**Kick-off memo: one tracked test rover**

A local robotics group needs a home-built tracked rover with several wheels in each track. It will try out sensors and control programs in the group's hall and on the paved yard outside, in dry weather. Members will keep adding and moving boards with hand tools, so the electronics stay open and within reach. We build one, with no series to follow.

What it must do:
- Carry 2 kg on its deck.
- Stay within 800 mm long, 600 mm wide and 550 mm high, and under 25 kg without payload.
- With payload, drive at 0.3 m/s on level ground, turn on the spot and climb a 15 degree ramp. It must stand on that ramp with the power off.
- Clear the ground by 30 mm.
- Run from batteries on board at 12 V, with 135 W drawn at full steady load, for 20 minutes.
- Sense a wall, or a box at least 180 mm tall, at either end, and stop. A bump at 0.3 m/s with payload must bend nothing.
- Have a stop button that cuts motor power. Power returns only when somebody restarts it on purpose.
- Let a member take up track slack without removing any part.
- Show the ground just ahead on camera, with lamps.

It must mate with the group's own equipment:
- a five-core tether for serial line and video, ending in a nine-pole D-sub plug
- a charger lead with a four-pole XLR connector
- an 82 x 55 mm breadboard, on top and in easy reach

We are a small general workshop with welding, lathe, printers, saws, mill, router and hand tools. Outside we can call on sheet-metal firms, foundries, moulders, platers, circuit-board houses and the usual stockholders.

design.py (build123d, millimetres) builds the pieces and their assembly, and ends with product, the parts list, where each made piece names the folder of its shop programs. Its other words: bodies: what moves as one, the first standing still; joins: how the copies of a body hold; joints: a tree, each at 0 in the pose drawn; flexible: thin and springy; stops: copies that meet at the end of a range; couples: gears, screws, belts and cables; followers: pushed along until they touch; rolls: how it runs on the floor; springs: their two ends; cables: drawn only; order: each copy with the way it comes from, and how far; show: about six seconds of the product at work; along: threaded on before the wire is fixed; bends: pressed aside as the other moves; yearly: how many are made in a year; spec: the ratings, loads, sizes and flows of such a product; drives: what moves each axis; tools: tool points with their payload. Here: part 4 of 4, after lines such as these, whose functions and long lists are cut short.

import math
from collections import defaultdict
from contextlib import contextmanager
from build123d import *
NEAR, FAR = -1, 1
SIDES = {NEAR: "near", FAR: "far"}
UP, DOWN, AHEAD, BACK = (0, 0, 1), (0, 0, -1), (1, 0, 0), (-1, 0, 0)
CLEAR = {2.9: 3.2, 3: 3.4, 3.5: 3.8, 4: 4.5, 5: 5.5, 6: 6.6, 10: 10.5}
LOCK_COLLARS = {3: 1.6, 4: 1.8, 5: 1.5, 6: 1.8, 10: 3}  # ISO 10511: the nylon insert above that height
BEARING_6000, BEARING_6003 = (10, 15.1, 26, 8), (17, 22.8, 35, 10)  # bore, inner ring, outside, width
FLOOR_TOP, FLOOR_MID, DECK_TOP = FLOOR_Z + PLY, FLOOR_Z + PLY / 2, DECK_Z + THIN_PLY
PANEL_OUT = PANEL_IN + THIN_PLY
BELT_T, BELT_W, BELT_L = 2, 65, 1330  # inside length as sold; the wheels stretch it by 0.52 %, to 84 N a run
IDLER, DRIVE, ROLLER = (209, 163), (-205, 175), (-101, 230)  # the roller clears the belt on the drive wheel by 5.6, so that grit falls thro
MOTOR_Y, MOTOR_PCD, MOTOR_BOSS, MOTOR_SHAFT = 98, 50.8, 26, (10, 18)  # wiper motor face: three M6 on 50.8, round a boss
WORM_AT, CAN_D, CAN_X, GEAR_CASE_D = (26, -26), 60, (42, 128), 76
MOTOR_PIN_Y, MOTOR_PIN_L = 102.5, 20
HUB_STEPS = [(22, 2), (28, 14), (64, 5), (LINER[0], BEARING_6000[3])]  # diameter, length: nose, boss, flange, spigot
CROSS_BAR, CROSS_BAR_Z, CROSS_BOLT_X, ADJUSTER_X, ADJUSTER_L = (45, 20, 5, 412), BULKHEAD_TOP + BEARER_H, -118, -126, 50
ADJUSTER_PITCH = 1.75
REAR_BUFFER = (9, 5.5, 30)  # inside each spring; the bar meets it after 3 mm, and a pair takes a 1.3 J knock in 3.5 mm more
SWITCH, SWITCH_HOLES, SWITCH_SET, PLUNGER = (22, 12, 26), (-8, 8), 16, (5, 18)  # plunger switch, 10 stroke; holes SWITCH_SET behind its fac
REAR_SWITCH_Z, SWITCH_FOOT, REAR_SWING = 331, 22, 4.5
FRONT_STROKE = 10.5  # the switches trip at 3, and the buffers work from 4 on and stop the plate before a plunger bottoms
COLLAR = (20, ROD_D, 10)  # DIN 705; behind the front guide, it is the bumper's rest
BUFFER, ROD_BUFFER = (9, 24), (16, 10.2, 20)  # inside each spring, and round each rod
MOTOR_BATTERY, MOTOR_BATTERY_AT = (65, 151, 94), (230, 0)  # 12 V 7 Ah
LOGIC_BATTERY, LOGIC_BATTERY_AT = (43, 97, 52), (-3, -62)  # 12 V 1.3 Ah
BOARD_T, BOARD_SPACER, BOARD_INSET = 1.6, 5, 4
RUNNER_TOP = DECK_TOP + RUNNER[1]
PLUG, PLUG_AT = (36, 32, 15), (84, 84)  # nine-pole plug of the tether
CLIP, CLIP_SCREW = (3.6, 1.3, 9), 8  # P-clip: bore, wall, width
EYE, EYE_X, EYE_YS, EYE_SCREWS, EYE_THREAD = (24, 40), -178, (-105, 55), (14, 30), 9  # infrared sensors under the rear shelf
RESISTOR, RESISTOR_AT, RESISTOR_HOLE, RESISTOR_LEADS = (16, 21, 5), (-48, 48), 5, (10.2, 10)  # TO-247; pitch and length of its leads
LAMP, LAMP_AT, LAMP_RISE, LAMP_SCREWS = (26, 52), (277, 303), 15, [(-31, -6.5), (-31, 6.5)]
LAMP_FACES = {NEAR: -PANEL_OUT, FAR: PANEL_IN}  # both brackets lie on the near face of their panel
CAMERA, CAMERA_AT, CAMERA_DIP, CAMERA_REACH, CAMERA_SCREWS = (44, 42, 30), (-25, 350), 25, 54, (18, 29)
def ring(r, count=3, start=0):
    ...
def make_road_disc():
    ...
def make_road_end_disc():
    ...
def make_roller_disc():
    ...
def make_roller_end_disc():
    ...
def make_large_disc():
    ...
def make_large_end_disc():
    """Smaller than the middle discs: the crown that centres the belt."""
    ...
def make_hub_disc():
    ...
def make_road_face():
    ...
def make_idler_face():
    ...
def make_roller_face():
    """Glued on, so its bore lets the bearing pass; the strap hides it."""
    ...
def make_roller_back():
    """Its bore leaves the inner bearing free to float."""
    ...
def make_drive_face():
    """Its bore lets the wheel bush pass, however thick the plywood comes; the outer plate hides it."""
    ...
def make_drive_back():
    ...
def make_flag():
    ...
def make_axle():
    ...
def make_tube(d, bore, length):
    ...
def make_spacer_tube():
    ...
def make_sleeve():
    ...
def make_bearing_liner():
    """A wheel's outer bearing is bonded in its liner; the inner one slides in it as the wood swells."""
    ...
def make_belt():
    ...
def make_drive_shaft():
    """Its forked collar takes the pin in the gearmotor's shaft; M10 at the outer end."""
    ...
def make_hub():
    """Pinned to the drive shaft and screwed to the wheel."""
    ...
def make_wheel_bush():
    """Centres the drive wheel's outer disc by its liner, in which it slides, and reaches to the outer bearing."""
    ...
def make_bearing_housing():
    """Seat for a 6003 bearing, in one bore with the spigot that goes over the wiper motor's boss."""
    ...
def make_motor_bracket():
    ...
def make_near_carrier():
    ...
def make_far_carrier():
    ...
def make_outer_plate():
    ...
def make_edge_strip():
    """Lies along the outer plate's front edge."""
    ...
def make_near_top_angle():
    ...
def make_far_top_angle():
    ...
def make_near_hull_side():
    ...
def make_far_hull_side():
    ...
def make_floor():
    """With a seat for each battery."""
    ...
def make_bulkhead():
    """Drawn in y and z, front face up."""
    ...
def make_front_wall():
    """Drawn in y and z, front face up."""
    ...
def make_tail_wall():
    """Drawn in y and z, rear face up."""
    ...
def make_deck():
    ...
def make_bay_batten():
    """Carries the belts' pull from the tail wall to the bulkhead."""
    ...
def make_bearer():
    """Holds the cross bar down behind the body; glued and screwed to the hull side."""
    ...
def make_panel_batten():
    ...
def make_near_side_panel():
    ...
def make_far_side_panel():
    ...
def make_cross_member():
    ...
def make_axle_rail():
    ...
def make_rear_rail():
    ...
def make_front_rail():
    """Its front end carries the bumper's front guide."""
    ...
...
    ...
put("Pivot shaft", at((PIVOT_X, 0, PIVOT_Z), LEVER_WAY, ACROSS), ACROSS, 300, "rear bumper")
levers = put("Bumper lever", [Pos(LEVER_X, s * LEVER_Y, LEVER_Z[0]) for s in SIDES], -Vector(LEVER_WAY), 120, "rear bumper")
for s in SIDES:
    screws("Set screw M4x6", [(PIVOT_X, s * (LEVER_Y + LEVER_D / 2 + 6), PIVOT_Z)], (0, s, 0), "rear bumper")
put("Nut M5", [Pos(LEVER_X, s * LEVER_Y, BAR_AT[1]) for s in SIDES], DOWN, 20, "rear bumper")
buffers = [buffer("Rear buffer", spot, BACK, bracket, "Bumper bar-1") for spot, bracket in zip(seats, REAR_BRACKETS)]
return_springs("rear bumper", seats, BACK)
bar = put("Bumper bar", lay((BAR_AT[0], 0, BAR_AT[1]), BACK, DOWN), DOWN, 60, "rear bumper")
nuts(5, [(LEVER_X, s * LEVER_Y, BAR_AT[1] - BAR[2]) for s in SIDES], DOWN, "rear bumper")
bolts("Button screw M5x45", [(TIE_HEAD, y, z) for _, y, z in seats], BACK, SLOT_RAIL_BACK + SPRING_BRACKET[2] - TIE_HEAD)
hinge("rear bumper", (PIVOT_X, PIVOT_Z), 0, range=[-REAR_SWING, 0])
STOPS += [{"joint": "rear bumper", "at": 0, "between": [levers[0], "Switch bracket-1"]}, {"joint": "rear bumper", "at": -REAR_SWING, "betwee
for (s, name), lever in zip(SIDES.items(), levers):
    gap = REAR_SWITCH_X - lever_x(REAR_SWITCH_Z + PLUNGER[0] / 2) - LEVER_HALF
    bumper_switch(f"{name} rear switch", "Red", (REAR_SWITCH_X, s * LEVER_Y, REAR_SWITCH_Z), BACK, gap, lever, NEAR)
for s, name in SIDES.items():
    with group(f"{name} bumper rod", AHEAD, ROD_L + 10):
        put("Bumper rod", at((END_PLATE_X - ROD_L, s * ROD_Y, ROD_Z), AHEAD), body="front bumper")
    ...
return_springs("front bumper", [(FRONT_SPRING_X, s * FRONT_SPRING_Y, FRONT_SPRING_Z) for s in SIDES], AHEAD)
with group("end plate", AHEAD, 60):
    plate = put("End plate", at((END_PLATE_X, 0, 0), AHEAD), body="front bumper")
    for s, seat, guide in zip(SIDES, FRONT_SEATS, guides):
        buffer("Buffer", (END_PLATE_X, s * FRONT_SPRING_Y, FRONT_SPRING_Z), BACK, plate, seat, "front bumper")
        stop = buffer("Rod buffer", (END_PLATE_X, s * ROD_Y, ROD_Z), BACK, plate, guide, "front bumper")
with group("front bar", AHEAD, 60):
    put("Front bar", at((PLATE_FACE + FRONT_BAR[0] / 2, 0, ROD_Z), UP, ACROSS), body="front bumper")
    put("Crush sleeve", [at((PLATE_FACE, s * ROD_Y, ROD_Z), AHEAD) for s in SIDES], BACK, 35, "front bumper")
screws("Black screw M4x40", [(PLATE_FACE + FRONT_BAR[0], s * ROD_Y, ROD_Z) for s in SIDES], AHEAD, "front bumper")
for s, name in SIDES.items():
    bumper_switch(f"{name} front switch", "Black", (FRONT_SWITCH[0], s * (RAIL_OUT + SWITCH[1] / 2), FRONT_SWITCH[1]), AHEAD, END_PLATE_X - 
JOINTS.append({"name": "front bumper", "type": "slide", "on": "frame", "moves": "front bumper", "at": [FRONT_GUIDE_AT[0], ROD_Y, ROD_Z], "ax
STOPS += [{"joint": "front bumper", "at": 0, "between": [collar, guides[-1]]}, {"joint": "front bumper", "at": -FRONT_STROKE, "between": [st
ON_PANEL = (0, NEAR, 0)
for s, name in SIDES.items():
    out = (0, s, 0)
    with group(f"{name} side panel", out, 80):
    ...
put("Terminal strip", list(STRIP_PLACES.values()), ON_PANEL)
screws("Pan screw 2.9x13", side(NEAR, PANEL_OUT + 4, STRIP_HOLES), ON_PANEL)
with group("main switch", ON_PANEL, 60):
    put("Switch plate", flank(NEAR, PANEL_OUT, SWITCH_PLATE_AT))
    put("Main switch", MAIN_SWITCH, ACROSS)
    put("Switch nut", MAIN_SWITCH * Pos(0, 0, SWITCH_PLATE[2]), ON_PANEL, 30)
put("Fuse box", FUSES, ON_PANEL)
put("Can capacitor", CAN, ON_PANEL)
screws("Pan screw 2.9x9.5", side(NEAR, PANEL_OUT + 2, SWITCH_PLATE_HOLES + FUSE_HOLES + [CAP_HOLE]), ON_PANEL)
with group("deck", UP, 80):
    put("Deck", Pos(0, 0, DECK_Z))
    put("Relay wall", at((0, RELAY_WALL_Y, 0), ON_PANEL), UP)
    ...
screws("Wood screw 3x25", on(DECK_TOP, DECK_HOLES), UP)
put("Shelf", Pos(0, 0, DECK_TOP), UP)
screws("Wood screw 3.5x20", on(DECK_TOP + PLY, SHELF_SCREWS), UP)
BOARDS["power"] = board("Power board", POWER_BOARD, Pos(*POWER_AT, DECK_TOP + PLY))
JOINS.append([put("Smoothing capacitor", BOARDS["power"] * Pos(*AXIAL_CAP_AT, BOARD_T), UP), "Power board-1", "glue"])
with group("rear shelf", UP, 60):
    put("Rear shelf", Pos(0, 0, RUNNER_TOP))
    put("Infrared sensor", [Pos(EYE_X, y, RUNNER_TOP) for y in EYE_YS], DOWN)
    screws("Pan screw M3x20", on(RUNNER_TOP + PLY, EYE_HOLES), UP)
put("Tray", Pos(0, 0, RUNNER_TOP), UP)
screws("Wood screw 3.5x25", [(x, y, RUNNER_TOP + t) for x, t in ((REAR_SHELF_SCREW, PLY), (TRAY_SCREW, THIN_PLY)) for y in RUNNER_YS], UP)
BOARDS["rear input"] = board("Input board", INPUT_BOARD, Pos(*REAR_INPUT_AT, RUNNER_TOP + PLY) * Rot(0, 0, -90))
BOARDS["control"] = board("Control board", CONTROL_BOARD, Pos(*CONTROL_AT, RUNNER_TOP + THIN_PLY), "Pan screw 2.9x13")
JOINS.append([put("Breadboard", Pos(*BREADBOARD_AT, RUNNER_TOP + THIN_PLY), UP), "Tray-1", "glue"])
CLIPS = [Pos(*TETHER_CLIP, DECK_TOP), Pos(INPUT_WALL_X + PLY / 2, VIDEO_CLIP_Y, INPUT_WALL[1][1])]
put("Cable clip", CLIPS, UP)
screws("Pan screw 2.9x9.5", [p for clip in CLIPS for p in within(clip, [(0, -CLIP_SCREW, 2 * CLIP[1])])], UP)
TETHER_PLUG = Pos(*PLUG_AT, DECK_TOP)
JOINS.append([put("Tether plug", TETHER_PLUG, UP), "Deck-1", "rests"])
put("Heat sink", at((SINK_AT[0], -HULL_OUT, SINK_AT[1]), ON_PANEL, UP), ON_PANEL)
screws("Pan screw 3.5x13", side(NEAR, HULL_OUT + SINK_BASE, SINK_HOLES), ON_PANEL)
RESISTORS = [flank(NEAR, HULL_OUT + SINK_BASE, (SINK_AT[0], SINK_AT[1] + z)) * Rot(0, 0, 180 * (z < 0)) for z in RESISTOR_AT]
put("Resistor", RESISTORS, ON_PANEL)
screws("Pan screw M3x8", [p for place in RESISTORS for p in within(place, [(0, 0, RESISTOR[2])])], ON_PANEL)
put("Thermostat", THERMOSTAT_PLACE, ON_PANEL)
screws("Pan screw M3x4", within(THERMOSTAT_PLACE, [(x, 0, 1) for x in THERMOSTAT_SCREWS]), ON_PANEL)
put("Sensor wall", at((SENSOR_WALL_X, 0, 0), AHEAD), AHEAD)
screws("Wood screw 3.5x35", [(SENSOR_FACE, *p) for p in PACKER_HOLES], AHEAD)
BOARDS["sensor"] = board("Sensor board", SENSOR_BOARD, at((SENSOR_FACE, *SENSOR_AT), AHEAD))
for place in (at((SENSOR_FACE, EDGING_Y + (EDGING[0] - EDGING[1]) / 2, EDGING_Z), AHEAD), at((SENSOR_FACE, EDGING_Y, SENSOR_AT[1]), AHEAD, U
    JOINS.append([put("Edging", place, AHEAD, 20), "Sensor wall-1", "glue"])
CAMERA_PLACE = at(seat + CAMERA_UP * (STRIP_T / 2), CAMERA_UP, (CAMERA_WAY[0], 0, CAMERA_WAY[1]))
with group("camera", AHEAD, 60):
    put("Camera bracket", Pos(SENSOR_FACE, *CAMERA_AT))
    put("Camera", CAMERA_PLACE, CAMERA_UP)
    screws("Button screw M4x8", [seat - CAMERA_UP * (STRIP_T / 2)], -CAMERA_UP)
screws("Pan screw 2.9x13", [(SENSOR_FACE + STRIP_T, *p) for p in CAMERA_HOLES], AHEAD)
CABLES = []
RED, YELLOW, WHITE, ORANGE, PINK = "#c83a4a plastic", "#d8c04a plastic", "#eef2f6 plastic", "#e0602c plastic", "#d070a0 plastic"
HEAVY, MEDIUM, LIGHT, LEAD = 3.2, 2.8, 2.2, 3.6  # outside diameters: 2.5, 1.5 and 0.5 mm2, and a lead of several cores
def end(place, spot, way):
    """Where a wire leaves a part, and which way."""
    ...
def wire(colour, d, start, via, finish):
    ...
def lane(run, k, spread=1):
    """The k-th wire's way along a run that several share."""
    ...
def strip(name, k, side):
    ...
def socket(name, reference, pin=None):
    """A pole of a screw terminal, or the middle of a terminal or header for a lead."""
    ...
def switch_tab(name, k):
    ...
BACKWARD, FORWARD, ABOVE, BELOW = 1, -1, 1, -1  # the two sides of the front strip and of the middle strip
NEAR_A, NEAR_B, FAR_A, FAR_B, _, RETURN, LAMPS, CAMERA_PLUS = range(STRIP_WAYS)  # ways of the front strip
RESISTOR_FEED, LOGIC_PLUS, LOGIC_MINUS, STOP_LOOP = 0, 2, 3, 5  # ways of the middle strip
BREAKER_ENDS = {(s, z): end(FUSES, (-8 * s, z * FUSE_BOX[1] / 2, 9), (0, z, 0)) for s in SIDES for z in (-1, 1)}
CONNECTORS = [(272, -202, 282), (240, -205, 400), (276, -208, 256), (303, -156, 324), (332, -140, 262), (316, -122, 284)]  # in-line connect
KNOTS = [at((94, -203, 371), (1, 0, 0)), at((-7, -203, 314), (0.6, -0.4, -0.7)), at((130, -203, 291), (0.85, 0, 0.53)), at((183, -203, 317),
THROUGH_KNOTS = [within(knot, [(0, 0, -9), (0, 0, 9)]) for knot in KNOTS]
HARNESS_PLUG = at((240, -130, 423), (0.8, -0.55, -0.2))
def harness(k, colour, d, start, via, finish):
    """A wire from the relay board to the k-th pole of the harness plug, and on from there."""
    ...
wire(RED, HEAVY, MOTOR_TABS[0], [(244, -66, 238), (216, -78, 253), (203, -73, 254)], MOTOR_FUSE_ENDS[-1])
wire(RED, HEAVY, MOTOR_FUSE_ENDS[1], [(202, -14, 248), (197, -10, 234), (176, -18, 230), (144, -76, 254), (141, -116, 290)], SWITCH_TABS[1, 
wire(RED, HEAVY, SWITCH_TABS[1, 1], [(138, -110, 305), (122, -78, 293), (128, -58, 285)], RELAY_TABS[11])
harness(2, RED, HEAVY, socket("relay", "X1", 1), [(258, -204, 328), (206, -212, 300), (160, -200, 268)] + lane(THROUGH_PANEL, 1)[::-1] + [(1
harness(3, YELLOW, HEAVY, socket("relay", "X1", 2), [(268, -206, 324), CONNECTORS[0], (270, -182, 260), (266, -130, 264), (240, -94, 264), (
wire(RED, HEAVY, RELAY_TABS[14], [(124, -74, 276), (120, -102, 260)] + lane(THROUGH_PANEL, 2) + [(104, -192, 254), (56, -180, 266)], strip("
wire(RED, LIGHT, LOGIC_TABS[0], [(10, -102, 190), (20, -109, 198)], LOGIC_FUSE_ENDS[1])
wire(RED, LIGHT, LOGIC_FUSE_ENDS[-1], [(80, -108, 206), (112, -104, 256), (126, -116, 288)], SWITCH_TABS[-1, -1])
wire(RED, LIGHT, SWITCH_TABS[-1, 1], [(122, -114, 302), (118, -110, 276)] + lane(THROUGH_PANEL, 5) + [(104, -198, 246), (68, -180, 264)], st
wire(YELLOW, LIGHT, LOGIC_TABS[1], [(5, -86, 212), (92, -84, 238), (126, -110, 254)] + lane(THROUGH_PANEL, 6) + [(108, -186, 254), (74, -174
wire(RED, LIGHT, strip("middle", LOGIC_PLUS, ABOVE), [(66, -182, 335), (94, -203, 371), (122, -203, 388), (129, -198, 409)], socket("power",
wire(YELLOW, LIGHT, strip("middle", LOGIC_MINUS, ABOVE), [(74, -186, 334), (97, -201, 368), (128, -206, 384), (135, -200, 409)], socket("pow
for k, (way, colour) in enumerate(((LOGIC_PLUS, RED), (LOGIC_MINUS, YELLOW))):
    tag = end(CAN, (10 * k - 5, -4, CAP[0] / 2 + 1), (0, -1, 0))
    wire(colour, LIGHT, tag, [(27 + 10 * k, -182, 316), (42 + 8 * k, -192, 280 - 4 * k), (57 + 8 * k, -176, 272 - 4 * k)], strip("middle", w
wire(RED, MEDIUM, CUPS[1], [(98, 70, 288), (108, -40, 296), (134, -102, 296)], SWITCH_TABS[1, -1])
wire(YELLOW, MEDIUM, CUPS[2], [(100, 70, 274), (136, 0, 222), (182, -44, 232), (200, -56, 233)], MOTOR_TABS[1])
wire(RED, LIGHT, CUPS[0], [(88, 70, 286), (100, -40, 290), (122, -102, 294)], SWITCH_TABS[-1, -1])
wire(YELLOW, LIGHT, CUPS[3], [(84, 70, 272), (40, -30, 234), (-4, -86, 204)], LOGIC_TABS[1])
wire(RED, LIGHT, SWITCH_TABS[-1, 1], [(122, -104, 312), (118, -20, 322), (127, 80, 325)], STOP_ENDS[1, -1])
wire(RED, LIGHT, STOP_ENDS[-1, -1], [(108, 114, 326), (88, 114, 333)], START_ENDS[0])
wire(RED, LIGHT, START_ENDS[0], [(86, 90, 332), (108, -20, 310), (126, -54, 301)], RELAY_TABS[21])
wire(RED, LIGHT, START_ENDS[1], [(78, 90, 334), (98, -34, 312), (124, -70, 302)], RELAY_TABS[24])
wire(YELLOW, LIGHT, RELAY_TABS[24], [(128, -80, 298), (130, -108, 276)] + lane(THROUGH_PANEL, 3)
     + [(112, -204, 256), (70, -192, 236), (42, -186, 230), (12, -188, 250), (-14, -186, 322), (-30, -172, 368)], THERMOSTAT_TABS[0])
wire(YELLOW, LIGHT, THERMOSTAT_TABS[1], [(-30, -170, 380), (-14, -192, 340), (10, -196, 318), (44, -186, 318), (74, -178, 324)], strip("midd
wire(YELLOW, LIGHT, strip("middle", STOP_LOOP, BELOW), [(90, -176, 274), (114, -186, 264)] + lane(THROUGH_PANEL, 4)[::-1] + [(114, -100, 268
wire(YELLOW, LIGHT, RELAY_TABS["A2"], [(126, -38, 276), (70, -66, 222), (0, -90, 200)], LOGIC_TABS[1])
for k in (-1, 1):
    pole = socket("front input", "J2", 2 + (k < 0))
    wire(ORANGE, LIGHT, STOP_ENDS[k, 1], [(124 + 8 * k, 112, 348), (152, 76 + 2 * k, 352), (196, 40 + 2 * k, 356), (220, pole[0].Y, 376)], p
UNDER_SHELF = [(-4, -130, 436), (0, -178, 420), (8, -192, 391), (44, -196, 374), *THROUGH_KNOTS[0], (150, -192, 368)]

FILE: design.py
BESIDE_ROLLER = [(-108, -86, 280), (-74, -124, 298), (-58, -130, 302), (-42, -131, 304)]
SIDE_RUN = [(-26, -144, 311), (-22, -160, 321), (-20, -182, 328), *THROUGH_KNOTS[1], (22, -205, 274), (56, -203, 244), (92, -203, 264), *THROUGH_KNOTS[2], (160, -202, 284), (176, -192, 252)]
for k, (pin, way, colour, d) in enumerate(((1, NEAR_B, RED, MEDIUM), (2, NEAR_A, RED, MEDIUM), (4, LAMPS, PINK, LIGHT), (5, CAMERA_PLUS, PINK, LIGHT), (6, RETURN, YELLOW, LIGHT))):
    start, finish = socket("relay", "J2", pin), strip("front", way, BACKWARD)
    wire(colour, d, start, [start[0] + (-14, -10, 4)] + lane(UNDER_SHELF, k, 1.2) + [finish[0] + (-22, -8, 0)], finish)
for k, (pin, way) in enumerate(((2, FAR_A), (3, FAR_B))):
    finish = strip("front", way, FORWARD)
    harness(k, RED, MEDIUM, socket("relay", "J1", pin), [finish[0] + (24, -4, -3)], finish)
for k, (s, way, colour) in enumerate(((NEAR, NEAR_A, YELLOW), (NEAR, NEAR_B, RED), (FAR, FAR_A, YELLOW), (FAR, FAR_B, RED))):
    terminal = end(Pos(DRIVE[0], s * (MOTOR_Y + WORM_AT[1]), DRIVE[1]), (17 + 10 * (k % 2), 0, WORM_AT[0] + 22), UP)
    in_bay = [(-172, -74, 256)] if s == NEAR else [(-174, 60, 258), (-146, 0, 274)]
    run = lane(in_bay, k + 1, 1.3) + [Vector(p) + (0, 0, 3 * k - 4) for p in BESIDE_ROLLER] + lane(SIDE_RUN, k, 1.2)
    finish = strip("front", way, FORWARD if s == NEAR else BACKWARD)
    last = [(232, -196, 318), (258, -188, 324), finish[0] + (20, -4, 0)] if s == NEAR else [finish[0] + (-20, -14, -6)]
    if colour == RED:
        wire(colour, MEDIUM, terminal, run[:-2] + lane(THROUGH_KNOTS[3], k, 1.2) + last, finish)
    else:
        breaker = BREAKER_ENDS[s, -1]
        wire(colour, MEDIUM, terminal, run + [breaker[0] + (-6, -4, -16)], breaker)
        wire(colour, MEDIUM, BREAKER_ENDS[s, 1], [BREAKER_ENDS[s, 1][0] + (0, -6, 18)] + last, finish)
LEADS = [[end(place, (k * RESISTOR_LEADS[0] / 2, RESISTOR_HOLE - RESISTOR[1] - RESISTOR_LEADS[1] + 1, RESISTOR[2] / 2), UP) for k in (-1, 1)] for place in RESISTORS]
wire(RED, MEDIUM, socket("relay", "J2", 3), [(-12, -92, 430), (-18, -126, 444), (-32, -160, 432), (-40, -160, 404)], LEADS[1][0])
wire(RED, MEDIUM, socket("relay", "J1", 1), [(172, -88, 410), (166, -108, 412), (90, -106, 410), (20, -116, 410), (4, -160, 396), (-12, -174, 362), (-27, -160, 352)], LEADS[0][0])
wire(RED, MEDIUM, LEADS[1][1], [(-28, -164, 394), (-10, -186, 356), (16, -198, 330), (38, -180, 324)], strip("middle", RESISTOR_FEED, ABOVE))
wire(RED, MEDIUM, LEADS[0][1], [(-38, -162, 349), (-16, -190, 332), (12, -194, 324), (36, -178, 320)], strip("middle", RESISTOR_FEED, ABOVE))

# ---- Lamps, camera and front bumper: the loose loops at the nose
LAMP_ENDS = {(s, z): end(Pos(LAMP_AT[0] + 8, LAMP_FACES[s] - LAMP_RISE, LAMP_AT[1]), (0, 0, z * LAMP[0] / 2), (0, 0, z)) for s in SIDES for z in (-1, 1)}
NOSE_LOOP = [(310, -128, 340), (338, -118, 330), (346, -116, 300), (344, -124, 266), (318, -148, 256)]
wire(YELLOW, LIGHT, strip("front", LAMPS, FORWARD), [(262, -186, 388), CONNECTORS[1], (205, -206, 354), (176, -206, 372), (182, -208, 392), (228, -212, 362), (274, -192, 342)], LAMP_ENDS[NEAR, 1])
wire(YELLOW, LIGHT, strip("front", RETURN, BACKWARD), [(190, -190, 350), (150, -212, 312), (180, -213, 294), (204, -213, 262), (238, -213, 242), CONNECTORS[2]], LAMP_ENDS[NEAR, -1])
for k, (z, way, colour, via) in enumerate(((1, LAMPS, RED, [CONNECTORS[3], (296, -110, 304)]), (-1, RETURN, YELLOW, [(286, -120, 322)]))):
    start = strip("front", way, FORWARD)
    wire(colour, LIGHT, start, [start[0] + (28, 2, -8)] + via + lane([(276, -40, 298), (276, 80, 296)], 2 * k) + [(283, 124, LAMP_AT[1] + 30 * z)], LAMP_ENDS[FAR, z])
for k, (way, colour) in enumerate(((CAMERA_PLUS, WHITE), (RETURN, YELLOW))):
    start = strip("front", way, FORWARD)
    wire(colour, LIGHT, start, [start[0] + (30, 0, -10 - 14 * k), (290, -132, 362 - 18 * k), (298, -84, 360 - 18 * k)], end(CAMERA_PLACE, (10 * k - 12, -CAMERA[1] / 2, 15), (0, -1, 0)))
for k, colour in ((1, RED), (-1, YELLOW)):
    near, far = switch_tab("near front switch", k), switch_tab("far front switch", k)
    pole = socket("front input", "J1", 2 + (k < 0))
    loop = [(306, -146, 252), CONNECTORS[4], (330, -128, 274), CONNECTORS[5], (296, -116, 316)] if k > 0 else lane(NOSE_LOOP[::-1], 1, 2.5)
    wire(colour, LIGHT, near, [near[0] + (-13, -3, 14), (284, -150, 246 + 4 * k)] + loop + [(270, -112, 352), (230, -76, 382), pole[0] + (6, -14, -20)], pole)
    pole = socket("front input", "J4", 2 + (k < 0))
    wire(ORANGE, LIGHT, far, [far[0] + (-13, 3, 14), (262, 134, 270), (226 + 2 * k, 130, 326), (228 + 2 * k, 112, 382), pole[0] + (6, 12, -18)], pole)

# ---- Rear bumper and infrared sensors
ALONG_TAIL = [(-250, -88, 322), (-252, -56, 309), (-254, 0, 309), (-252, 56, 309), (-244, 84, 318)]
for (s, name), reference in zip(SIDES.items(), ("J2", "J1")):
    for k in (1, -1):
        tab, pole = switch_tab(f"{name} rear switch", k), socket("rear input", reference, 2 + (k < 0))
        start = lane(ALONG_TAIL, k + 1, 0.9) if s == NEAR else [tab[0] + (18, -2, 0)]
        wire(WHITE, LIGHT, tab, start + lane([(-226, 88, 338), (-194, 80, 394), (-192, 56, 422)], 2 + k + (s > 0), 0.9) + [pole[0] + (-20, 6, 2)], pole)
for y, reference, inward in zip(EYE_YS, ("J4", "J3"), (1, -1)):
    pole = socket("rear input", reference)
    wire(WHITE, LEAD, end(Pos(EYE_X, y, RUNNER_TOP), (EYE[1], 0, -EYE[0] / 2 - 1), AHEAD),
         [(-116, y + 13 * inward, 390), (-138, y + 30 * inward, 386), (-192, y + 40 * inward, 398), pole[0] + (-24, -8 * inward, -5)], pole)

# ---- Links between the boards, and the tether
for pin, colour in ((1, PINK), (2, WHITE)):
    start, finish = socket("power", "J2", pin), socket("control", "J1", pin)
    wire(colour, LIGHT, start, [start[0] + (-6, 16, 4)] + lane([(14, -108, 420), (-30, -96, 428)], pin) + [finish[0] + (6, -22, 2)], finish)
wire(WHITE, LEAD, socket("control", "P1"), [(-34, -52, 452), (-18, -80, 452), (8, -86, 441), (24, -88, 440), (34, -87, 440)], socket("relay", "P1"))
wire(WHITE, LEAD, socket("control", "P2"), [(-104, -10, 450), (-124, -30, 453)], socket("rear input", "P1"))
wire(WHITE, LEAD, socket("control", "P3"), [(-2, 4, 450), (70, -14, 450), (140, -8, 454), (192, 24, 466), (226, 50, 462), (232, 60, 444)], socket("front input", "P1"))
wire(WHITE, LEAD, socket("control", "P4"), [(-2, -22, 446), (44, -26, 424), (96, -15, 413)], socket("serial", "P1"))
wire(WHITE, LEAD, socket("control", "P5"), [(-18, 20, 454), (60, -30, 456), (150, -50, 456), (206, -40, 464), (254, -14, 460), (272, -6, 420), (274, -2, 360), (268, 8, 330)], socket("sensor", "J1"))
THROUGH_CLIPS = [within(clip, [(x, 0, CLIP[0] / 2 + CLIP[1]) for x in (12, 5, -5, -12)]) for clip in CLIPS]
COIL_AT, COIL_R, COIL_TURNS = (56, 80, 402), 48, 6
COIL = [Vector(COIL_AT) + ((COIL_R + 0.6 * max(k - 28, 0)) * math.cos(k * math.pi / 4) + 4 * math.sin(0.37 * k) - 0.7 * max(k - 28, 0),
                           (COIL_R + 0.3 * k) * math.sin(k * math.pi / 4) + 5 * math.cos(0.29 * k), 0.9 * k + 4 * math.sin(0.9 * k)) for k in range(3, 8 * COIL_TURNS + 3)]
wire(WHITE, LEAD, socket("serial", "P2"), [(116, 76, 413), (117, 90, 406), (127, 103, 400), (126, 114, 395), *THROUGH_CLIPS[0], (66, 126, 398)] + COIL + [(14, 112, 440), (24, 84, 410)],
     end(TETHER_PLUG, (-PLUG[0], 0, PLUG[2] / 2), BACK))
wire(WHITE, LEAD, end(CAMERA_PLACE, (10, CAMERA[1] / 2, 15), ACROSS),
     [(330, 20, 338), (338, 26, 368), (324, 34, 396), (296, 66, 428), (262, 108, 460), *THROUGH_CLIPS[1], (156, 126, 452), (124, 120, 424), (110, 94, 415), (111, 66, 415)],
     socket("serial", "P3"))

# ---- What hangs on the wires
for knot in KNOTS:
    put("Wire tie", knot * Rot(0, 0, 180))
    ORDER[-1][-1]["in_place"] = "tied"
put("Harness plug", HARNESS_PLUG, UP)
for spot in CONNECTORS:
    way = next(w for cable in CABLES for _, p, w in cable["through"] if tuple(p) == spot)
    put("Wire connector", at(spot, way), ON_PANEL if spot[1] < -PANEL_OUT else AHEAD, 40)


def placed(name, piece):
    return [place * piece for place in PLACES[name]]


if __name__ == "__main__":
    assembly = Compound(children=[
        *placed("Floor", make_floor()),  # Floor
        *placed("Motor battery", make_battery(MOTOR_BATTERY)),  # Motor battery
        *placed("Long battery bar", make_long_battery_bar()),  # Long battery bar
        *placed("Cap screw M6x120", make_screw("ISO4762", 6, 120)),  # Cap screw M6x120
        *placed("Large washer M6", make_washer("Large washer", 6)),  # Large washer M6
        *placed("Lock nut M6", make_nut(6, collar=LOCK_COLLARS[6])),  # Lock nut M6
        *placed("Logic battery", make_battery(LOGIC_BATTERY)),  # Logic battery
        *placed("Short battery bar", make_short_battery_bar()),  # Short battery bar
        *placed("Cap screw M6x75", make_screw("ISO4762", 6, 75)),  # Cap screw M6x75
        *placed("Cross member", make_cross_member()),  # Cross member
        *placed("Near hull side", make_near_hull_side()),  # Near hull side
        *placed("Logic fuse", make_battery_fuse()),  # Logic fuse
        *placed("Panel batten", make_panel_batten()),  # Panel batten
        *placed("Wood screw 3.5x30", make_screw("WOOD", 3.5, 30)),  # Wood screw 3.5x30
        *placed("Wood screw 3.5x35", make_screw("WOOD", 3.5, 35)),  # Wood screw 3.5x35
        *placed("Axle rail", make_axle_rail()),  # Axle rail
        *placed("Button screw M6x30", make_screw("ISO7380", 6, 30)),  # Button screw M6x30
        *placed("Rear rail", make_rear_rail()),  # Rear rail
        *placed("Button screw M5x20", make_screw("ISO7380", 5, 20)),  # Button screw M5x20
        *placed("Large washer M5", make_washer("Large washer", 5)),  # Large washer M5
        *placed("Lock nut M5", make_nut(5, collar=LOCK_COLLARS[5])),  # Lock nut M5
        *placed("Motor bracket", make_motor_bracket()),  # Motor bracket
        *placed("Far hull side", make_far_hull_side()),  # Far hull side
        *placed("Near gearmotor", make_gearmotor(NEAR)),  # Near gearmotor
        *placed("Near gearmotor shaft", make_motor_shaft()),  # Near gearmotor shaft
        *placed("Motor pin", make_spring_pin(MOTOR_PIN_L)),  # Motor pin
        *placed("Bearing housing", make_bearing_housing()),  # Bearing housing
        *placed("Bearing 6003 outer ring", make_outer_ring(BEARING_6003)),  # Bearing 6003 outer ring
        *placed("Bearing 6003 inner ring", make_inner_ring(BEARING_6003)),  # Bearing 6003 inner ring
        *placed("Drive shaft", make_drive_shaft()),  # Drive shaft
        *placed("Far gearmotor", make_gearmotor(FAR)),  # Far gearmotor
        *placed("Far gearmotor shaft", make_motor_shaft()),  # Far gearmotor shaft
        *placed("Rear guide", make_rear_guide()),  # Rear guide
        *placed("Tail wall", make_tail_wall()),  # Tail wall
        *placed("Low rail", make_low_rail()),  # Low rail
        *placed("Slot nut", make_slot_nut()),  # Slot nut
        *placed("Large washer M4", make_washer("Large washer", 4)),  # Large washer M4
        *placed("Pan screw M4x20", make_screw("ISO7045", 4, 20)),  # Pan screw M4x20
        *placed("Hinge rail", make_hinge_rail()),  # Hinge rail
        *placed("Spring bracket", make_spring_bracket()),  # Spring bracket
        *placed("Button screw M4x8", make_screw("ISO7380", 4, 8)),  # Button screw M4x8
        *placed("Cap screw M5x10", make_screw("ISO4762", 5, 10)),  # Cap screw M5x10
        *placed("Bulkhead", make_bulkhead()),  # Bulkhead
        *placed("Bay batten", make_bay_batten()),  # Bay batten
        *placed("Wood screw 4x50", make_screw("WOOD", 4, 50)),  # Wood screw 4x50
        *placed("Front wall", make_front_wall()),  # Front wall
        *placed("Packer", make_packer()),  # Packer
        *placed("Stop relay", make_stop_relay()),  # Stop relay
        *placed("Motor fuse", make_battery_fuse()),  # Motor fuse
        *placed("Pan screw 3.5x13", make_screw("TAPPING", 3.5, 13)),  # Pan screw 3.5x13
        *placed("Bearer", make_bearer()),  # Bearer
        *placed("Wood screw 3.5x25", make_screw("WOOD", 3.5, 25)),  # Wood screw 3.5x25
        *placed("End beam", make_end_beam()),  # End beam
        *placed("Crush sleeve", make_crush_sleeve()),  # Crush sleeve
        *placed("Pivot beam", make_pivot_beam()),  # Pivot beam
        *placed("Pivot block", make_pivot_block()),  # Pivot block
        *placed("Button screw M4x14", make_screw("ISO7380", 4, 14)),  # Button screw M4x14
        *placed("Button screw M6x60", make_screw("ISO7380", 6, 60)),  # Button screw M6x60
        *placed("Button screw M6x45", make_screw("ISO7380", 6, 45)),  # Button screw M6x45
        *placed("Washer M6", make_washer("Washer", 6)),  # Washer M6
        *placed("Front rail", make_front_rail()),  # Front rail
        *placed("Pan screw 3.5x38", make_screw("TAPPING", 3.5, 38)),  # Pan screw 3.5x38
        *placed("Idler plate", make_idler_plate()),  # Idler plate
        *placed("Switch arm", make_switch_arm()),  # Switch arm
        *placed("Nut bar", make_nut_bar()),  # Nut bar
        *placed("Upright", make_upright()),  # Upright
        *placed("Button screw M4x12", make_screw("ISO7380", 4, 12)),  # Button screw M4x12
        *placed("Lock nut M4", make_nut(4, collar=LOCK_COLLARS[4])),  # Lock nut M4
        *placed("Axle", make_axle()),  # Axle
        *placed("Large washer M10", make_washer("Large washer", 10)),  # Large washer M10
        *placed("Lock nut M10", make_nut(10, collar=LOCK_COLLARS[10])),  # Lock nut M10
        *placed("Road end disc", make_road_end_disc()),  # Road end disc
        *placed("Road disc", make_road_disc()),  # Road disc
        *placed("Bearing liner", make_bearing_liner()),  # Bearing liner
        *placed("Bearing 6000 outer ring", make_outer_ring(BEARING_6000)),  # Bearing 6000 outer ring
        *placed("Bearing 6000 inner ring", make_inner_ring(BEARING_6000)),  # Bearing 6000 inner ring
        *placed("Spacer tube", make_spacer_tube()),  # Spacer tube
        *placed("Road face", make_road_face()),  # Road face
        *placed("Wood screw 4x70", make_screw("WOOD", 4, 70)),  # Wood screw 4x70
        *placed("Sleeve", make_sleeve()),  # Sleeve
        *placed("Washer M10", make_washer("Washer", 10)),  # Washer M10
        *placed("Large end disc", make_large_end_disc()),  # Large end disc
        *placed("Large disc", make_large_disc()),  # Large disc
        *placed("Idler face", make_idler_face()),  # Idler face
        *placed("Flag", make_flag()),  # Flag
        *placed("Hub disc", make_hub_disc()),  # Hub disc
        *placed("Drive back", make_drive_back()),  # Drive back
        *placed("Hub", make_hub()),  # Hub
        *placed("Wood screw 4x20", make_screw("WOOD", 4, 20)),  # Wood screw 4x20
        *placed("Wheel bush", make_wheel_bush()),  # Wheel bush
        *placed("Drive face", make_drive_face()),  # Drive face
        *placed("Spring pin", make_spring_pin(HUB_STEPS[1][0])),  # Spring pin
        *placed("Belt", make_belt()),  # Belt
        *placed("Near carrier", make_near_carrier()),  # Near carrier
        *placed("Outer plate", make_outer_plate()),  # Outer plate
        *placed("Edge strip", make_edge_strip()),  # Edge strip
        *placed("Button screw M5x12", make_screw("ISO7380", 5, 12)),  # Button screw M5x12
        *placed("Near top angle", make_near_top_angle()),  # Near top angle
        *placed("Button screw M5x14", make_screw("ISO7380", 5, 14)),  # Button screw M5x14
        *placed("Button screw M5x45", make_screw("ISO7380", 5, 45)),  # Button screw M5x45
        *placed("Washer M5", make_washer("Washer", 5)),  # Washer M5
        *placed("Switch bracket", make_switch_bracket()),  # Switch bracket
        *placed("Tension arm", make_tension_arm()),  # Tension arm
        *placed("Hinge leaf", make_leaf(False)),  # Hinge leaf
        *placed("Hinge flap", make_leaf(True)),  # Hinge flap
        *placed("Roller strap", make_roller_strap()),  # Roller strap
        *placed("Roller end disc", make_roller_end_disc()),  # Roller end disc
        *placed("Roller disc", make_roller_disc()),  # Roller disc
        *placed("Roller back", make_roller_back()),  # Roller back
        *placed("Roller face", make_roller_face()),  # Roller face
        *placed("Roller bolt M10x110", make_screw("ISO4014", 10, 110)),  # Roller bolt M10x110
        *placed("Far carrier", make_far_carrier()),  # Far carrier
        *placed("Far top angle", make_far_top_angle()),  # Far top angle
        *placed("Cross bar", make_cross_bar()),  # Cross bar
        *placed("Nut M12", make_nut(12)),  # Nut M12
        *placed("Set screw M12x50", make_screw("ISO4026", 12, 50)),  # Set screw M12x50
        *placed("Pivot shaft", make_pivot_shaft()),  # Pivot shaft
        *placed("Bumper lever", make_bumper_lever()),  # Bumper lever
        *placed("Set screw M4x6", make_screw("ISO4026", 4, 6)),  # Set screw M4x6
        *placed("Nut M5", make_nut(5)),  # Nut M5
        *placed("Rear buffer", make_tube(*REAR_BUFFER)),  # Rear buffer
        *placed("Return spring", make_return_spring()),  # Return spring
        *placed("Bumper bar", make_bumper_bar()),  # Bumper bar
        *placed("Red switch", make_bumper_switch()),  # Red switch
        *placed("Red switch plunger", make_pin(*PLUNGER)),  # Red switch plunger
        *placed("Pan screw M3x16", make_screw("ISO7045", 3, 16)),  # Pan screw M3x16
        *placed("Bumper rod", make_bumper_rod()),  # Bumper rod
        *placed("Front guide", make_front_guide()),  # Front guide
        *placed("Collar", make_collar()),  # Collar
        *placed("Set screw M5x6", make_screw("ISO4026", 5, 6)),  # Set screw M5x6
        *placed("End plate", make_end_plate()),  # End plate
        *placed("Buffer", make_pin(*BUFFER)),  # Buffer
        *placed("Rod buffer", make_tube(*ROD_BUFFER)),  # Rod buffer
        *placed("Front bar", make_front_bar()),  # Front bar
        *placed("Black screw M4x40", make_screw("ISO7380", 4, 40)),  # Black screw M4x40
        *placed("Black switch", make_bumper_switch()),  # Black switch
        *placed("Black switch plunger", make_pin(*PLUNGER)),  # Black switch plunger
        *placed("Near side panel", make_near_side_panel()),  # Near side panel
        *placed("Lamp bracket", make_lamp_bracket()),  # Lamp bracket
        *placed("Pan screw 2.9x9.5", make_screw("TAPPING", 2.9, 9.5)),  # Pan screw 2.9x9.5
        *placed("Lamp", make_lamp()),  # Lamp
        *placed("Far side panel", make_far_side_panel()),  # Far side panel
        *placed("Stop button", make_stop_button()),  # Stop button
        *placed("Stop contact", make_stop_contact()),  # Stop contact
        *placed("Start button", make_start_button()),  # Start button
        *placed("Charge socket", make_charge_socket()),  # Charge socket
        *placed("Lock nut M3", make_nut(3, collar=LOCK_COLLARS[3])),  # Lock nut M3
        *placed("Terminal strip", make_terminal_strip()),  # Terminal strip
        *placed("Pan screw 2.9x13", make_screw("TAPPING", 2.9, 13)),  # Pan screw 2.9x13
        *placed("Switch plate", make_switch_plate()),  # Switch plate
        *placed("Main switch", make_main_switch()),  # Main switch
        *placed("Switch nut", make_nut(12, 15, 3)),  # Switch nut
        *placed("Fuse box", make_fuse_box()),  # Fuse box
        *placed("Can capacitor", make_can_capacitor()),  # Can capacitor
        *placed("Deck", make_deck()),  # Deck
        *placed("Relay wall", make_relay_wall()),  # Relay wall
        *placed("Serial wall", make_serial_wall()),  # Serial wall
        *placed("Input wall", make_input_wall()),  # Input wall
        *placed("Runner", make_runner()),  # Runner
        *placed("Board spacer", make_tube(6, CLEAR[2.9], BOARD_SPACER)),  # Board spacer
        *placed("Relay board", make_relay_board()),  # Relay board
        *placed("Pan screw 2.9x16", make_screw("TAPPING", 2.9, 16)),  # Pan screw 2.9x16
        *placed("Serial board", make_serial_board()),  # Serial board
        *placed("Input board", make_input_board()),  # Input board
        *placed("Hood", make_hood()),  # Hood
        *placed("Wood screw 3x25", make_screw("WOOD", 3, 25)),  # Wood screw 3x25
        *placed("Shelf", make_shelf()),  # Shelf
        *placed("Wood screw 3.5x20", make_screw("WOOD", 3.5, 20)),  # Wood screw 3.5x20
        *placed("Power board", make_power_board()),  # Power board
        *placed("Smoothing capacitor", make_smoothing_capacitor()),  # Smoothing capacitor
        *placed("Rear shelf", make_rear_shelf()),  # Rear shelf
        *placed("Infrared sensor", make_eye()),  # Infrared sensor
        *placed("Pan screw M3x20", make_screw("ISO7045", 3, 20)),  # Pan screw M3x20
        *placed("Tray", make_tray()),  # Tray
        *placed("Control board", make_control_board()),  # Control board
        *placed("Breadboard", make_breadboard()),  # Breadboard
        *placed("Cable clip", make_cable_clip()),  # Cable clip
        *placed("Tether plug", make_tether_plug()),  # Tether plug
        *placed("Heat sink", make_heat_sink()),  # Heat sink
        *placed("Resistor", make_resistor()),  # Resistor
        *placed("Pan screw M3x8", make_screw("ISO7045", 3, 8)),  # Pan screw M3x8
        *placed("Thermostat", make_thermostat()),  # Thermostat
        *placed("Pan screw M3x4", make_screw("ISO7045", 3, 4)),  # Pan screw M3x4
        *placed("Sensor wall", make_sensor_wall()),  # Sensor wall
        *placed("Sensor board", make_sensor_board()),  # Sensor board
        *placed("Edging", make_edging()),  # Edging
        *placed("Camera bracket", make_camera_bracket()),  # Camera bracket
        *placed("Camera", make_camera()),  # Camera
        *placed("Wire tie", make_wire_tie()),  # Wire tie
        *placed("Harness plug", make_harness_plug()),  # Harness plug
        *placed("Wire connector", make_wire_connector()),  # Wire connector
    ])


def made(name, material, finish, **more):
    return {name: {"folder": name.lower().replace(" ", "_"), "material": material, "finish": finish, **more}}


def tapped(d, pitch, start, end, male=False):
    return {"male": male, "d": d, "pitch": pitch, "from": start, "to": end}


ALU, SHEET_ALU, SECTION_ALU = "aluminium 6061-T6", "aluminium 5052-H32", "aluminium 6063-T6"
WHEEL_WOOD, HULL_WOOD, PALE_WOOD = "oak", "teak", "maple"
GEARMOTOR = {s: f"worm gear motor 12 V 40 W, 60:1, 50 rpm, 5 N m, {hand}-hand" for s, hand in ((NEAR, "right"), (FAR, "left"))}

product = {
    "name": "Home-made tracked rover",
    "yearly": 1,
    "pieces": {
        **made("Road disc", "plywood", WHEEL_WOOD),
        **made("Road end disc", "plywood", WHEEL_WOOD),
        **made("Roller disc", "plywood", WHEEL_WOOD),
        **made("Roller end disc", "plywood", WHEEL_WOOD),
        **made("Large disc", "plywood", WHEEL_WOOD),
        **made("Large end disc", "plywood", WHEEL_WOOD),
        **made("Hub disc", "plywood", WHEEL_WOOD),
        **made("Road face", "plywood", "#33201f paint"),
        **made("Idler face", "plywood", "#33201f paint"),
        **made("Roller face", "plywood", "#33201f paint"),
        **made("Roller back", "plywood", "#33201f paint"),
        **made("Drive face", "plywood", "#33201f paint"),
        **made("Drive back", "plywood", "#33201f paint"),
        **made("Near hull side", "plywood", HULL_WOOD),
        **made("Far hull side", "plywood", HULL_WOOD),
        **made("Near side panel", "plywood", HULL_WOOD),
        **made("Far side panel", "plywood", HULL_WOOD),
        **made("Front wall", "plywood", HULL_WOOD),
        **made("Bulkhead", "plywood", HULL_WOOD),
        **made("Floor", "plywood", "beech"),
        **made("Tail wall", "plywood", "beech"),
        **made("Deck", "plywood", "beech"),
        **made("Shelf", "plywood", PALE_WOOD),
        **made("Relay wall", "plywood", PALE_WOOD),
        **made("Serial wall", "plywood", PALE_WOOD),
        **made("Input wall", "plywood", PALE_WOOD),
        **made("Sensor wall", "plywood", PALE_WOOD),
        **made("Rear shelf", "plywood", PALE_WOOD),
        **made("Tray", "plywood", PALE_WOOD),
        **made("Bay batten", "pine", "pine"),
        **made("Bearer", "pine", "pine"),

        **made("Panel batten", "pine", "pine"),
        **made("Packer", "pine", "pine"),
        **made("Runner", "pine", "pine"),
        **made("Axle", "steel C45", "zinc steel"),
        **made("Drive shaft", "steel C45", "zinc steel"),
        **made("Bumper lever", "steel C45", "zinc steel"),
        **made("Sleeve", "mild steel S235", "zinc steel"),
        **made("Roller strap", "mild steel S235", "zinc steel"),
        **made("Hub", ALU, "aluminium"),
        **made("Crush sleeve", ALU, "aluminium"),
        **made("Spacer tube", ALU, "aluminium"),
        **made("Bearing liner", ALU, "aluminium"),
        **made("Bumper rod", ALU, "aluminium"),
        **made("Nut bar", ALU, "aluminium"),
        **made("Pivot shaft", ALU, "aluminium"),
        **made("Wheel bush", ALU, "aluminium"),
        **made("Bearing housing", ALU, "aluminium"),
        **made("Near carrier", ALU, "aluminium"),
        **made("Far carrier", ALU, "aluminium"),
        **made("Cross member", ALU, "aluminium"),
        **made("Axle rail", ALU, "aluminium"),
        **made("Front rail", ALU, "aluminium"),
        **made("Idler plate", ALU, "aluminium"),
        **made("Switch arm", ALU, "aluminium"),
        **made("Tension arm", ALU, "aluminium"),
        **made("Outer plate", ALU, "aluminium"),
        **made("End plate", ALU, "aluminium"),
        **made("Upright", ALU, "aluminium"),
        **made("Short battery bar", ALU, "aluminium"),
        **made("Long battery bar", ALU, "aluminium"),
        **made("Cross bar", ALU, "aluminium", threads=[tapped(12, ADJUSTER_PITCH, (*spot, 0), (*spot, CROSS_BAR[2])) for spot in ADJUSTER_HOLES]),
        **made("Flag", SHEET_ALU, "aluminium"),
        **made("Motor bracket", SHEET_ALU, "aluminium"),
        **made("Switch plate", SHEET_ALU, "aluminium"),
        **made("Lamp bracket", SHEET_ALU, "aluminium"),
        **made("Camera bracket", SHEET_ALU, "aluminium"),
        **made("Rear rail", SECTION_ALU, "aluminium"),
        **made("Near top angle", SECTION_ALU, "aluminium"),
        **made("Far top angle", SECTION_ALU, "aluminium"),
        **made("End beam", SECTION_ALU, "aluminium"),
        **made("Pivot beam", SECTION_ALU, "aluminium"),
        **made("Hinge rail", SECTION_ALU, "aluminium"),
        **made("Low rail", SECTION_ALU, "aluminium"),
        **made("Bumper bar", SECTION_ALU, "aluminium"),
        **made("Front bar", SECTION_ALU, "aluminium"),
        **made("Spring bracket", SECTION_ALU, "aluminium"),
        **made("Switch bracket", SECTION_ALU, "aluminium"),
        **made("Edge strip", SECTION_ALU, "aluminium"),
        **made("Heat sink", SECTION_ALU, "#1e1e22 anodised"),
        **made("Pivot block", "acetal (POM)", "white plastic"),
        **made("Front guide", "acetal (POM)", "white plastic"),
        **made("Rear guide", "acetal (POM)", "white plastic"),
        **made("Hood", "PVC", "white plastic"),
        **made("Edging", "PVC", "white plastic"),
        **made("Return spring", "stainless steel 304", "stainless steel"),
        **made("Control board", "FR4", "green"),
        **made("Input board", "FR4", "green"),
        **made("Serial board", "FR4", "green"),
        **made("Relay board", "FR4", "black"),
        **made("Power board", "FR4", "brown"),
        **made("Sensor board", "FR4", "brown"),
        "Belt": {"bought": f"endless flat belt {BELT_W} x {BELT_T}, inside length {BELT_L}, rubberised fabric, 2.5 N/mm at 1 % stretch", "material": "rubber", "finish": "#8a5a58 rubber", "grams": 210},
        "Near gearmotor": {"bought": GEARMOTOR[NEAR], "material": "zinc", "finish": "#26262a paint", "grams": 1080, "threads": [tapped(6, 1, (x, y, 0), (x, y, -15)) for x, y in ring(MOTOR_PCD / 2, start=90)]},
        "Near gearmotor shaft": {"bought": GEARMOTOR[NEAR], "material": "steel C45", "finish": "steel", "grams": 35},
        "Far gearmotor": {"bought": GEARMOTOR[FAR], "material": "zinc", "finish": "#26262a paint", "grams": 1080, "threads": [tapped(6, 1, (x, y, 0), (x, y, -15)) for x, y in ring(MOTOR_PCD / 2, start=90)]},
        "Far gearmotor shaft": {"bought": GEARMOTOR[FAR], "material": "steel C45", "finish": "steel", "grams": 35},
        "Bearing 6000 inner ring": {"bought": "BEARING 6000-2RS", "material": "bearing steel 100Cr6", "finish": "steel"},
        "Bearing 6000 outer ring": {"bought": "BEARING 6000-2RS", "material": "bearing steel 100Cr6", "finish": "steel"},
        "Bearing 6003 inner ring": {"bought": "BEARING 6003-2RS", "material": "bearing steel 100Cr6", "finish": "steel"},
        "Bearing 6003 outer ring": {"bought": "BEARING 6003-2RS", "material": "bearing steel 100Cr6", "finish": "steel"},
        "Spring pin": {"bought": "slotted spring pin ISO 8752 4x28", "material": "spring steel", "finish": "blackened steel"},
        "Motor pin": {"bought": "slotted spring pin ISO 8752 4x20", "material": "spring steel", "finish": "blackened steel"},
        "Collar": {"bought": "shaft collar DIN 705 A 10", "material": "mild steel S235", "finish": "zinc steel", "threads": [tapped(5, 0.8, *[(0, -d / 2, COLLAR[2] / 2) for d in COLLAR[:2]])]},
        "Buffer": {"bought": "polyurethane round buffer 9 x 24, 90 Shore A", "material": "TPU", "finish": "#d8702c rubber", "grams": 2},
        "Rod buffer": {"bought": "polyurethane hollow buffer 16 x 10.2 x 20, 70 Shore A", "material": "TPU", "finish": "black rubber", "grams": 2},
        "Rear buffer": {"bought": "polyurethane hollow buffer 9 x 5.5 x 30, 95 Shore A", "material": "TPU", "finish": "#d8702c rubber", "grams": 2},
        "Lock nut M3": {"bought": "ISO10511 M3"},
        "Lock nut M4": {"bought": "ISO10511 M4"},
        "Lock nut M5": {"bought": "ISO7040 M5"},
        "Lock nut M6": {"bought": "ISO7040 M6"},
        "Lock nut M10": {"bought": "ISO7040 M10"},
        "Large washer M4": {"bought": "large washer ISO 7093 M4", "material": "mild steel S235", "finish": "zinc steel"},
        "Large washer M5": {"bought": "large washer ISO 7093 M5", "material": "mild steel S235", "finish": "zinc steel"},
        "Large washer M6": {"bought": "large washer ISO 7093 M6", "material": "mild steel S235", "finish": "zinc steel"},
        "Large washer M10": {"bought": "large washer ISO 7093 M10", "material": "mild steel S235", "finish": "zinc steel"},
        "Charge socket": {"bought": "XLR panel socket for charging, 4-pole female, 10 A", "material": "PA6", "finish": "black plastic", "grams": 14},
        "Cable clip": {"bought": "nylon P-clip for 3.6 mm cable", "material": "PA6", "finish": "white plastic"},
        "Switch nut": {"bought": "panel nut M12x0.75", "material": "brass C360", "finish": "black paint", "threads": [tapped(12, 0.75, (0, 0, 0), (0, 0, 3))]},
        "Roller bolt M10x110": {"bought": "hexagon bolt ISO 4014 M10x110, 8.8", "material": "bolt steel 23MnB4", "finish": "zinc steel", "threads": [tapped(10, 1.5, (0, 0, -84), (0, 0, -110), male=True)]},
        "Slot nut": {"bought": "slot nut M4 for slot 6", "material": "mild steel S235", "finish": "zinc steel", "threads": [tapped(4, 0.7, (0, 0, -0.6), (0, 0, -5.2))]},
        "Hinge leaf": {"bought": "butt hinge 50 x 80", "material": "mild steel S235", "finish": "#cfd2a8 paint"},
        "Hinge flap": {"bought": "butt hinge 50 x 80", "material": "mild steel S235", "finish": "#cfd2a8 paint"},
        "Red switch": {"bought": "red plunger switch 30 V 1 A, 10 mm stroke, switching at 6 mm, spring return", "material": "PA6", "finish": "#c41e2a plastic", "grams": 10},
        "Red switch plunger": {"bought": "red plunger switch 30 V 1 A, 10 mm stroke, switching at 6 mm, spring return", "material": "acetal (POM)", "finish": "white plastic", "grams": 1},
        "Black switch": {"bought": "black plunger switch 30 V 1 A, 10 mm stroke, switching at 2 mm, spring return", "material": "PA6", "finish": "black plastic", "grams": 10},
        "Black switch plunger": {"bought": "black plunger switch 30 V 1 A, 10 mm stroke, switching at 2 mm, spring return", "material": "acetal (POM)", "finish": "white plastic", "grams": 1},
        "Motor battery": {"bought": "sealed lead battery 12 V 7 Ah", "material": "ABS", "finish": "black plastic", "grams": 2100},
        "Logic battery": {"bought": "sealed lead battery 12 V 1.3 Ah", "material": "ABS", "finish": "#a01c1c plastic", "grams": 560},
        "Terminal strip": {"bought": "terminal strip 8-way 4 mm2 24 A", "material": "PA6", "finish": "#b8b4a0 plastic", "grams": 22},
        "Resistor": {"bought": "thick-film power resistor 1 ohm 100 W, TO-247, insulated back", "material": "bakelite", "finish": "black plastic", "grams": 6},
        "Thermostat": {"bought": "snap-disc thermostat KSD301, normally closed, opens at 70 C, 10 A", "material": "bakelite", "finish": "#d8d8d0 plastic", "grams": 5},
        "Can capacitor": {"bought": "electrolytic capacitor 2200 uF 63 V with mounting clip", "material": "aluminium 1050-H14", "finish": "#3f8fe0 plastic", "grams": 28},
        "Main switch": {"bought": "toggle switch, two-pole, 12 V 30 A", "material": "bakelite", "finish": "black plastic", "grams": 30, "threads": [tapped(12, 0.75, (0, 0, 0), (0, 0, 9), male=True)]},
        "Fuse box": {"bought": "blade fuse box 2-way with two 6 A thermal breakers, reset by hand", "material": "PA6", "finish": "#a8a8a8 plastic", "grams": 25},
        "Motor fuse": {"bought": "capped blade fuse holder with a 25 A fuse", "material": "PA6", "finish": "black plastic", "grams": 12},
        "Logic fuse": {"bought": "capped blade fuse holder with a 3 A fuse", "material": "PA6", "finish": "black plastic", "grams": 12},
        "Stop relay": {"bought": "flange-mounted power relay, two make contacts of 30 A, 12 V coil with diode", "material": "PA6", "finish": "black plastic", "grams": 80},
        "Start button": {"bought": "push button 12 mm, normally open, 24 V 1 A", "material": "PA6", "finish": "green plastic", "grams": 6, "threads": [tapped(12, 0.75, (0, 0, -1), (0, 0, -18), male=True)]},
        "Stop button": {"bought": "latching mushroom stop button 22 mm", "material": "PA6", "finish": "red plastic", "grams": 25, "threads": [tapped(22, 1, (0, 0, -2), (0, 0, -16), male=True)]},
        "Stop contact": {"bought": "stop switch contact block, two normally closed contacts, 24 V 6 A", "material": "PA6", "finish": "black plastic", "grams": 20, "threads": [tapped(22, 1, (0, 0, 0), (0, 0, -12))]},
        "Lamp": {"bought": "spot lamp in a tube 12 V 5 W", "material": "aluminium 6061-T6", "finish": "#20242c paint", "grams": 40, "threads": [tapped(4, 0.7, (0, 0, 0), (0, 0, 10))]},
        "Camera": {"bought": "miniature video camera 12 V 1.5 W", "material": "ABS", "finish": "#4a5878 plastic", "grams": 70, "threads": [tapped(4, 0.7, (0, 0, 0), (0, 0, 10))]},
        "Infrared sensor": {"bought": "infrared proximity sensor 5 V 25 mA", "material": "ABS", "finish": "#d8d8d0 plastic", "grams": 25, "threads": [tapped(3, 0.5, (x, 0, 0), (x, 0, -EYE_THREAD)) for x in EYE_SCREWS]},
        "Breadboard": {"bought": "self-adhesive breadboard, 400 points", "material": "ABS", "finish": "white plastic", "grams": 38},
        "Board spacer": {"bought": "nylon spacer 6 x 3.2 x 5", "material": "PA6", "finish": "white plastic"},
        "Tether plug": {"bought": "D-sub plug 9-pole with hood", "material": "ABS", "finish": "#d8d8d0 plastic", "grams": 18},
        "Wire tie": {"bought": "twist tie, a knot of insulated wire", "material": "PVC", "finish": YELLOW, "flexible": True, "grams": 1},
        "Wire connector": {"bought": "in-line screw connector 4 mm2 32 A", "material": "PA6", "finish": "white plastic", "grams": 3},
        "Harness plug": {"bought": "keyed in-line plug and socket, 4-pole, 30 A", "material": "PA6", "finish": "#3a4048 plastic", "grams": 12},
        "Smoothing capacitor": {"bought": "axial electrolytic capacitor 4700 uF 25 V", "material": "aluminium 1050-H14", "finish": "#5ab4f0 plastic", "grams": 19},
        "Black screw M4x40": {"bought": "ISO7380 M4x40", "finish": "blackened steel"},
        "Button screw M4x12": {"bought": "ISO7380 M4x12", "finish": "zinc steel"},
        "Button screw M4x14": {"bought": "ISO7380 M4x14", "finish": "zinc steel"},
        "Button screw M4x8": {"bought": "ISO7380 M4x8", "finish": "zinc steel"},
        "Button screw M5x12": {"bought": "ISO7380 M5x12", "finish": "zinc steel"},
        "Button screw M5x14": {"bought": "ISO7380 M5x14", "finish": "zinc steel"},
        "Button screw M5x20": {"bought": "ISO7380 M5x20", "finish": "zinc steel"},
        "Button screw M5x45": {"bought": "ISO7380 M5x45", "finish": "zinc steel"},
        "Button screw M6x30": {"bought": "ISO7380 M6x30", "finish": "zinc steel"},
        "Button screw M6x45": {"bought": "ISO7380 M6x45", "finish": "zinc steel"},
        "Button screw M6x60": {"bought": "ISO7380 M6x60", "finish": "zinc steel"},
        "Cap screw M5x10": {"bought": "ISO4762 M5x10", "finish": "zinc steel"},
        "Cap screw M6x120": {"bought": "ISO4762 M6x120", "finish": "zinc steel"},
        "Cap screw M6x75": {"bought": "ISO4762 M6x75", "finish": "zinc steel"},
        "Nut M12": {"bought": "ISO4032 M12"},
        "Nut M5": {"bought": "ISO4032 M5"},
        "Pan screw 2.9x13": {"bought": "TAPPING 2.9x13"},
        "Pan screw 2.9x16": {"bought": "TAPPING 2.9x16"},
        "Pan screw 2.9x9.5": {"bought": "TAPPING 2.9x9.5"},
        "Pan screw 3.5x13": {"bought": "TAPPING 3.5x13"},
        "Pan screw 3.5x38": {"bought": "TAPPING 3.5x38"},
        "Pan screw M3x16": {"bought": "ISO7045 M3x16"},
        "Pan screw M3x20": {"bought": "ISO7045 M3x20"},
        "Pan screw M3x4": {"bought": "ISO7045 M3x4"},
        "Pan screw M3x8": {"bought": "ISO7045 M3x8"},
        "Pan screw M4x20": {"bought": "ISO7045 M4x20"},
        "Set screw M12x50": {"bought": "ISO4026 M12x50", "finish": "zinc steel"},
        "Set screw M4x6": {"bought": "ISO4026 M4x6", "finish": "zinc steel"},
        "Set screw M5x6": {"bought": "ISO4026 M5x6", "finish": "zinc steel"},
        "Washer M10": {"bought": "ISO7089 M10"},
        "Washer M5": {"bought": "ISO7089 M5"},
        "Washer M6": {"bought": "ISO7089 M6"},
        "Wood screw 3.5x20": {"bought": "WOOD 3.5x20"},
        "Wood screw 3.5x25": {"bought": "WOOD 3.5x25"},
        "Wood screw 3.5x30": {"bought": "WOOD 3.5x30"},
        "Wood screw 3.5x35": {"bought": "WOOD 3.5x35"},
        "Wood screw 3x25": {"bought": "WOOD 3x25"},
        "Wood screw 4x20": {"bought": "WOOD 4x20"},
        "Wood screw 4x50": {"bought": "WOOD 4x50"},
        "Wood screw 4x70": {"bought": "WOOD 4x70"},
    },
    "bodies": BODIES,
    "joins": JOINS,
    "joints": JOINTS,
    "stops": STOPS,
    "couples": COUPLES,
    "followers": FOLLOWERS,
    "springs": SPRINGS,
    "bends": BENDS,
    "drives": DRIVES,
    "rolls": {"along": AHEAD, "wheels": GROUND_WHEELS, "driven_by": "near road wheel 2"},
    "tools": [{"on": "Deck-1", "at": [30, 90, DECK_TOP], "payload_kg": 2}],
    "cables": CABLES,
    "order": ORDER[0],
    "show": [
        {"move": {"near drive": 400, "far drive": 400}, "seconds": 2},
        {"move": {"front bumper": -FRONT_STROKE}, "seconds": 0.4},
        {"move": {"near drive": -200, "far drive": -200, "front bumper": 0}, "seconds": 2.4},
        {"move": {"rear bumper": -REAR_SWING}, "seconds": 0.4},
        {"move": {"near drive": 0, "far drive": 0, "rear bumper": 0}, "seconds": 1},
    ],
    "spec": {"grams": 23100, "size": [732, 516, 463], "volts": 12, "watts": 135},
}
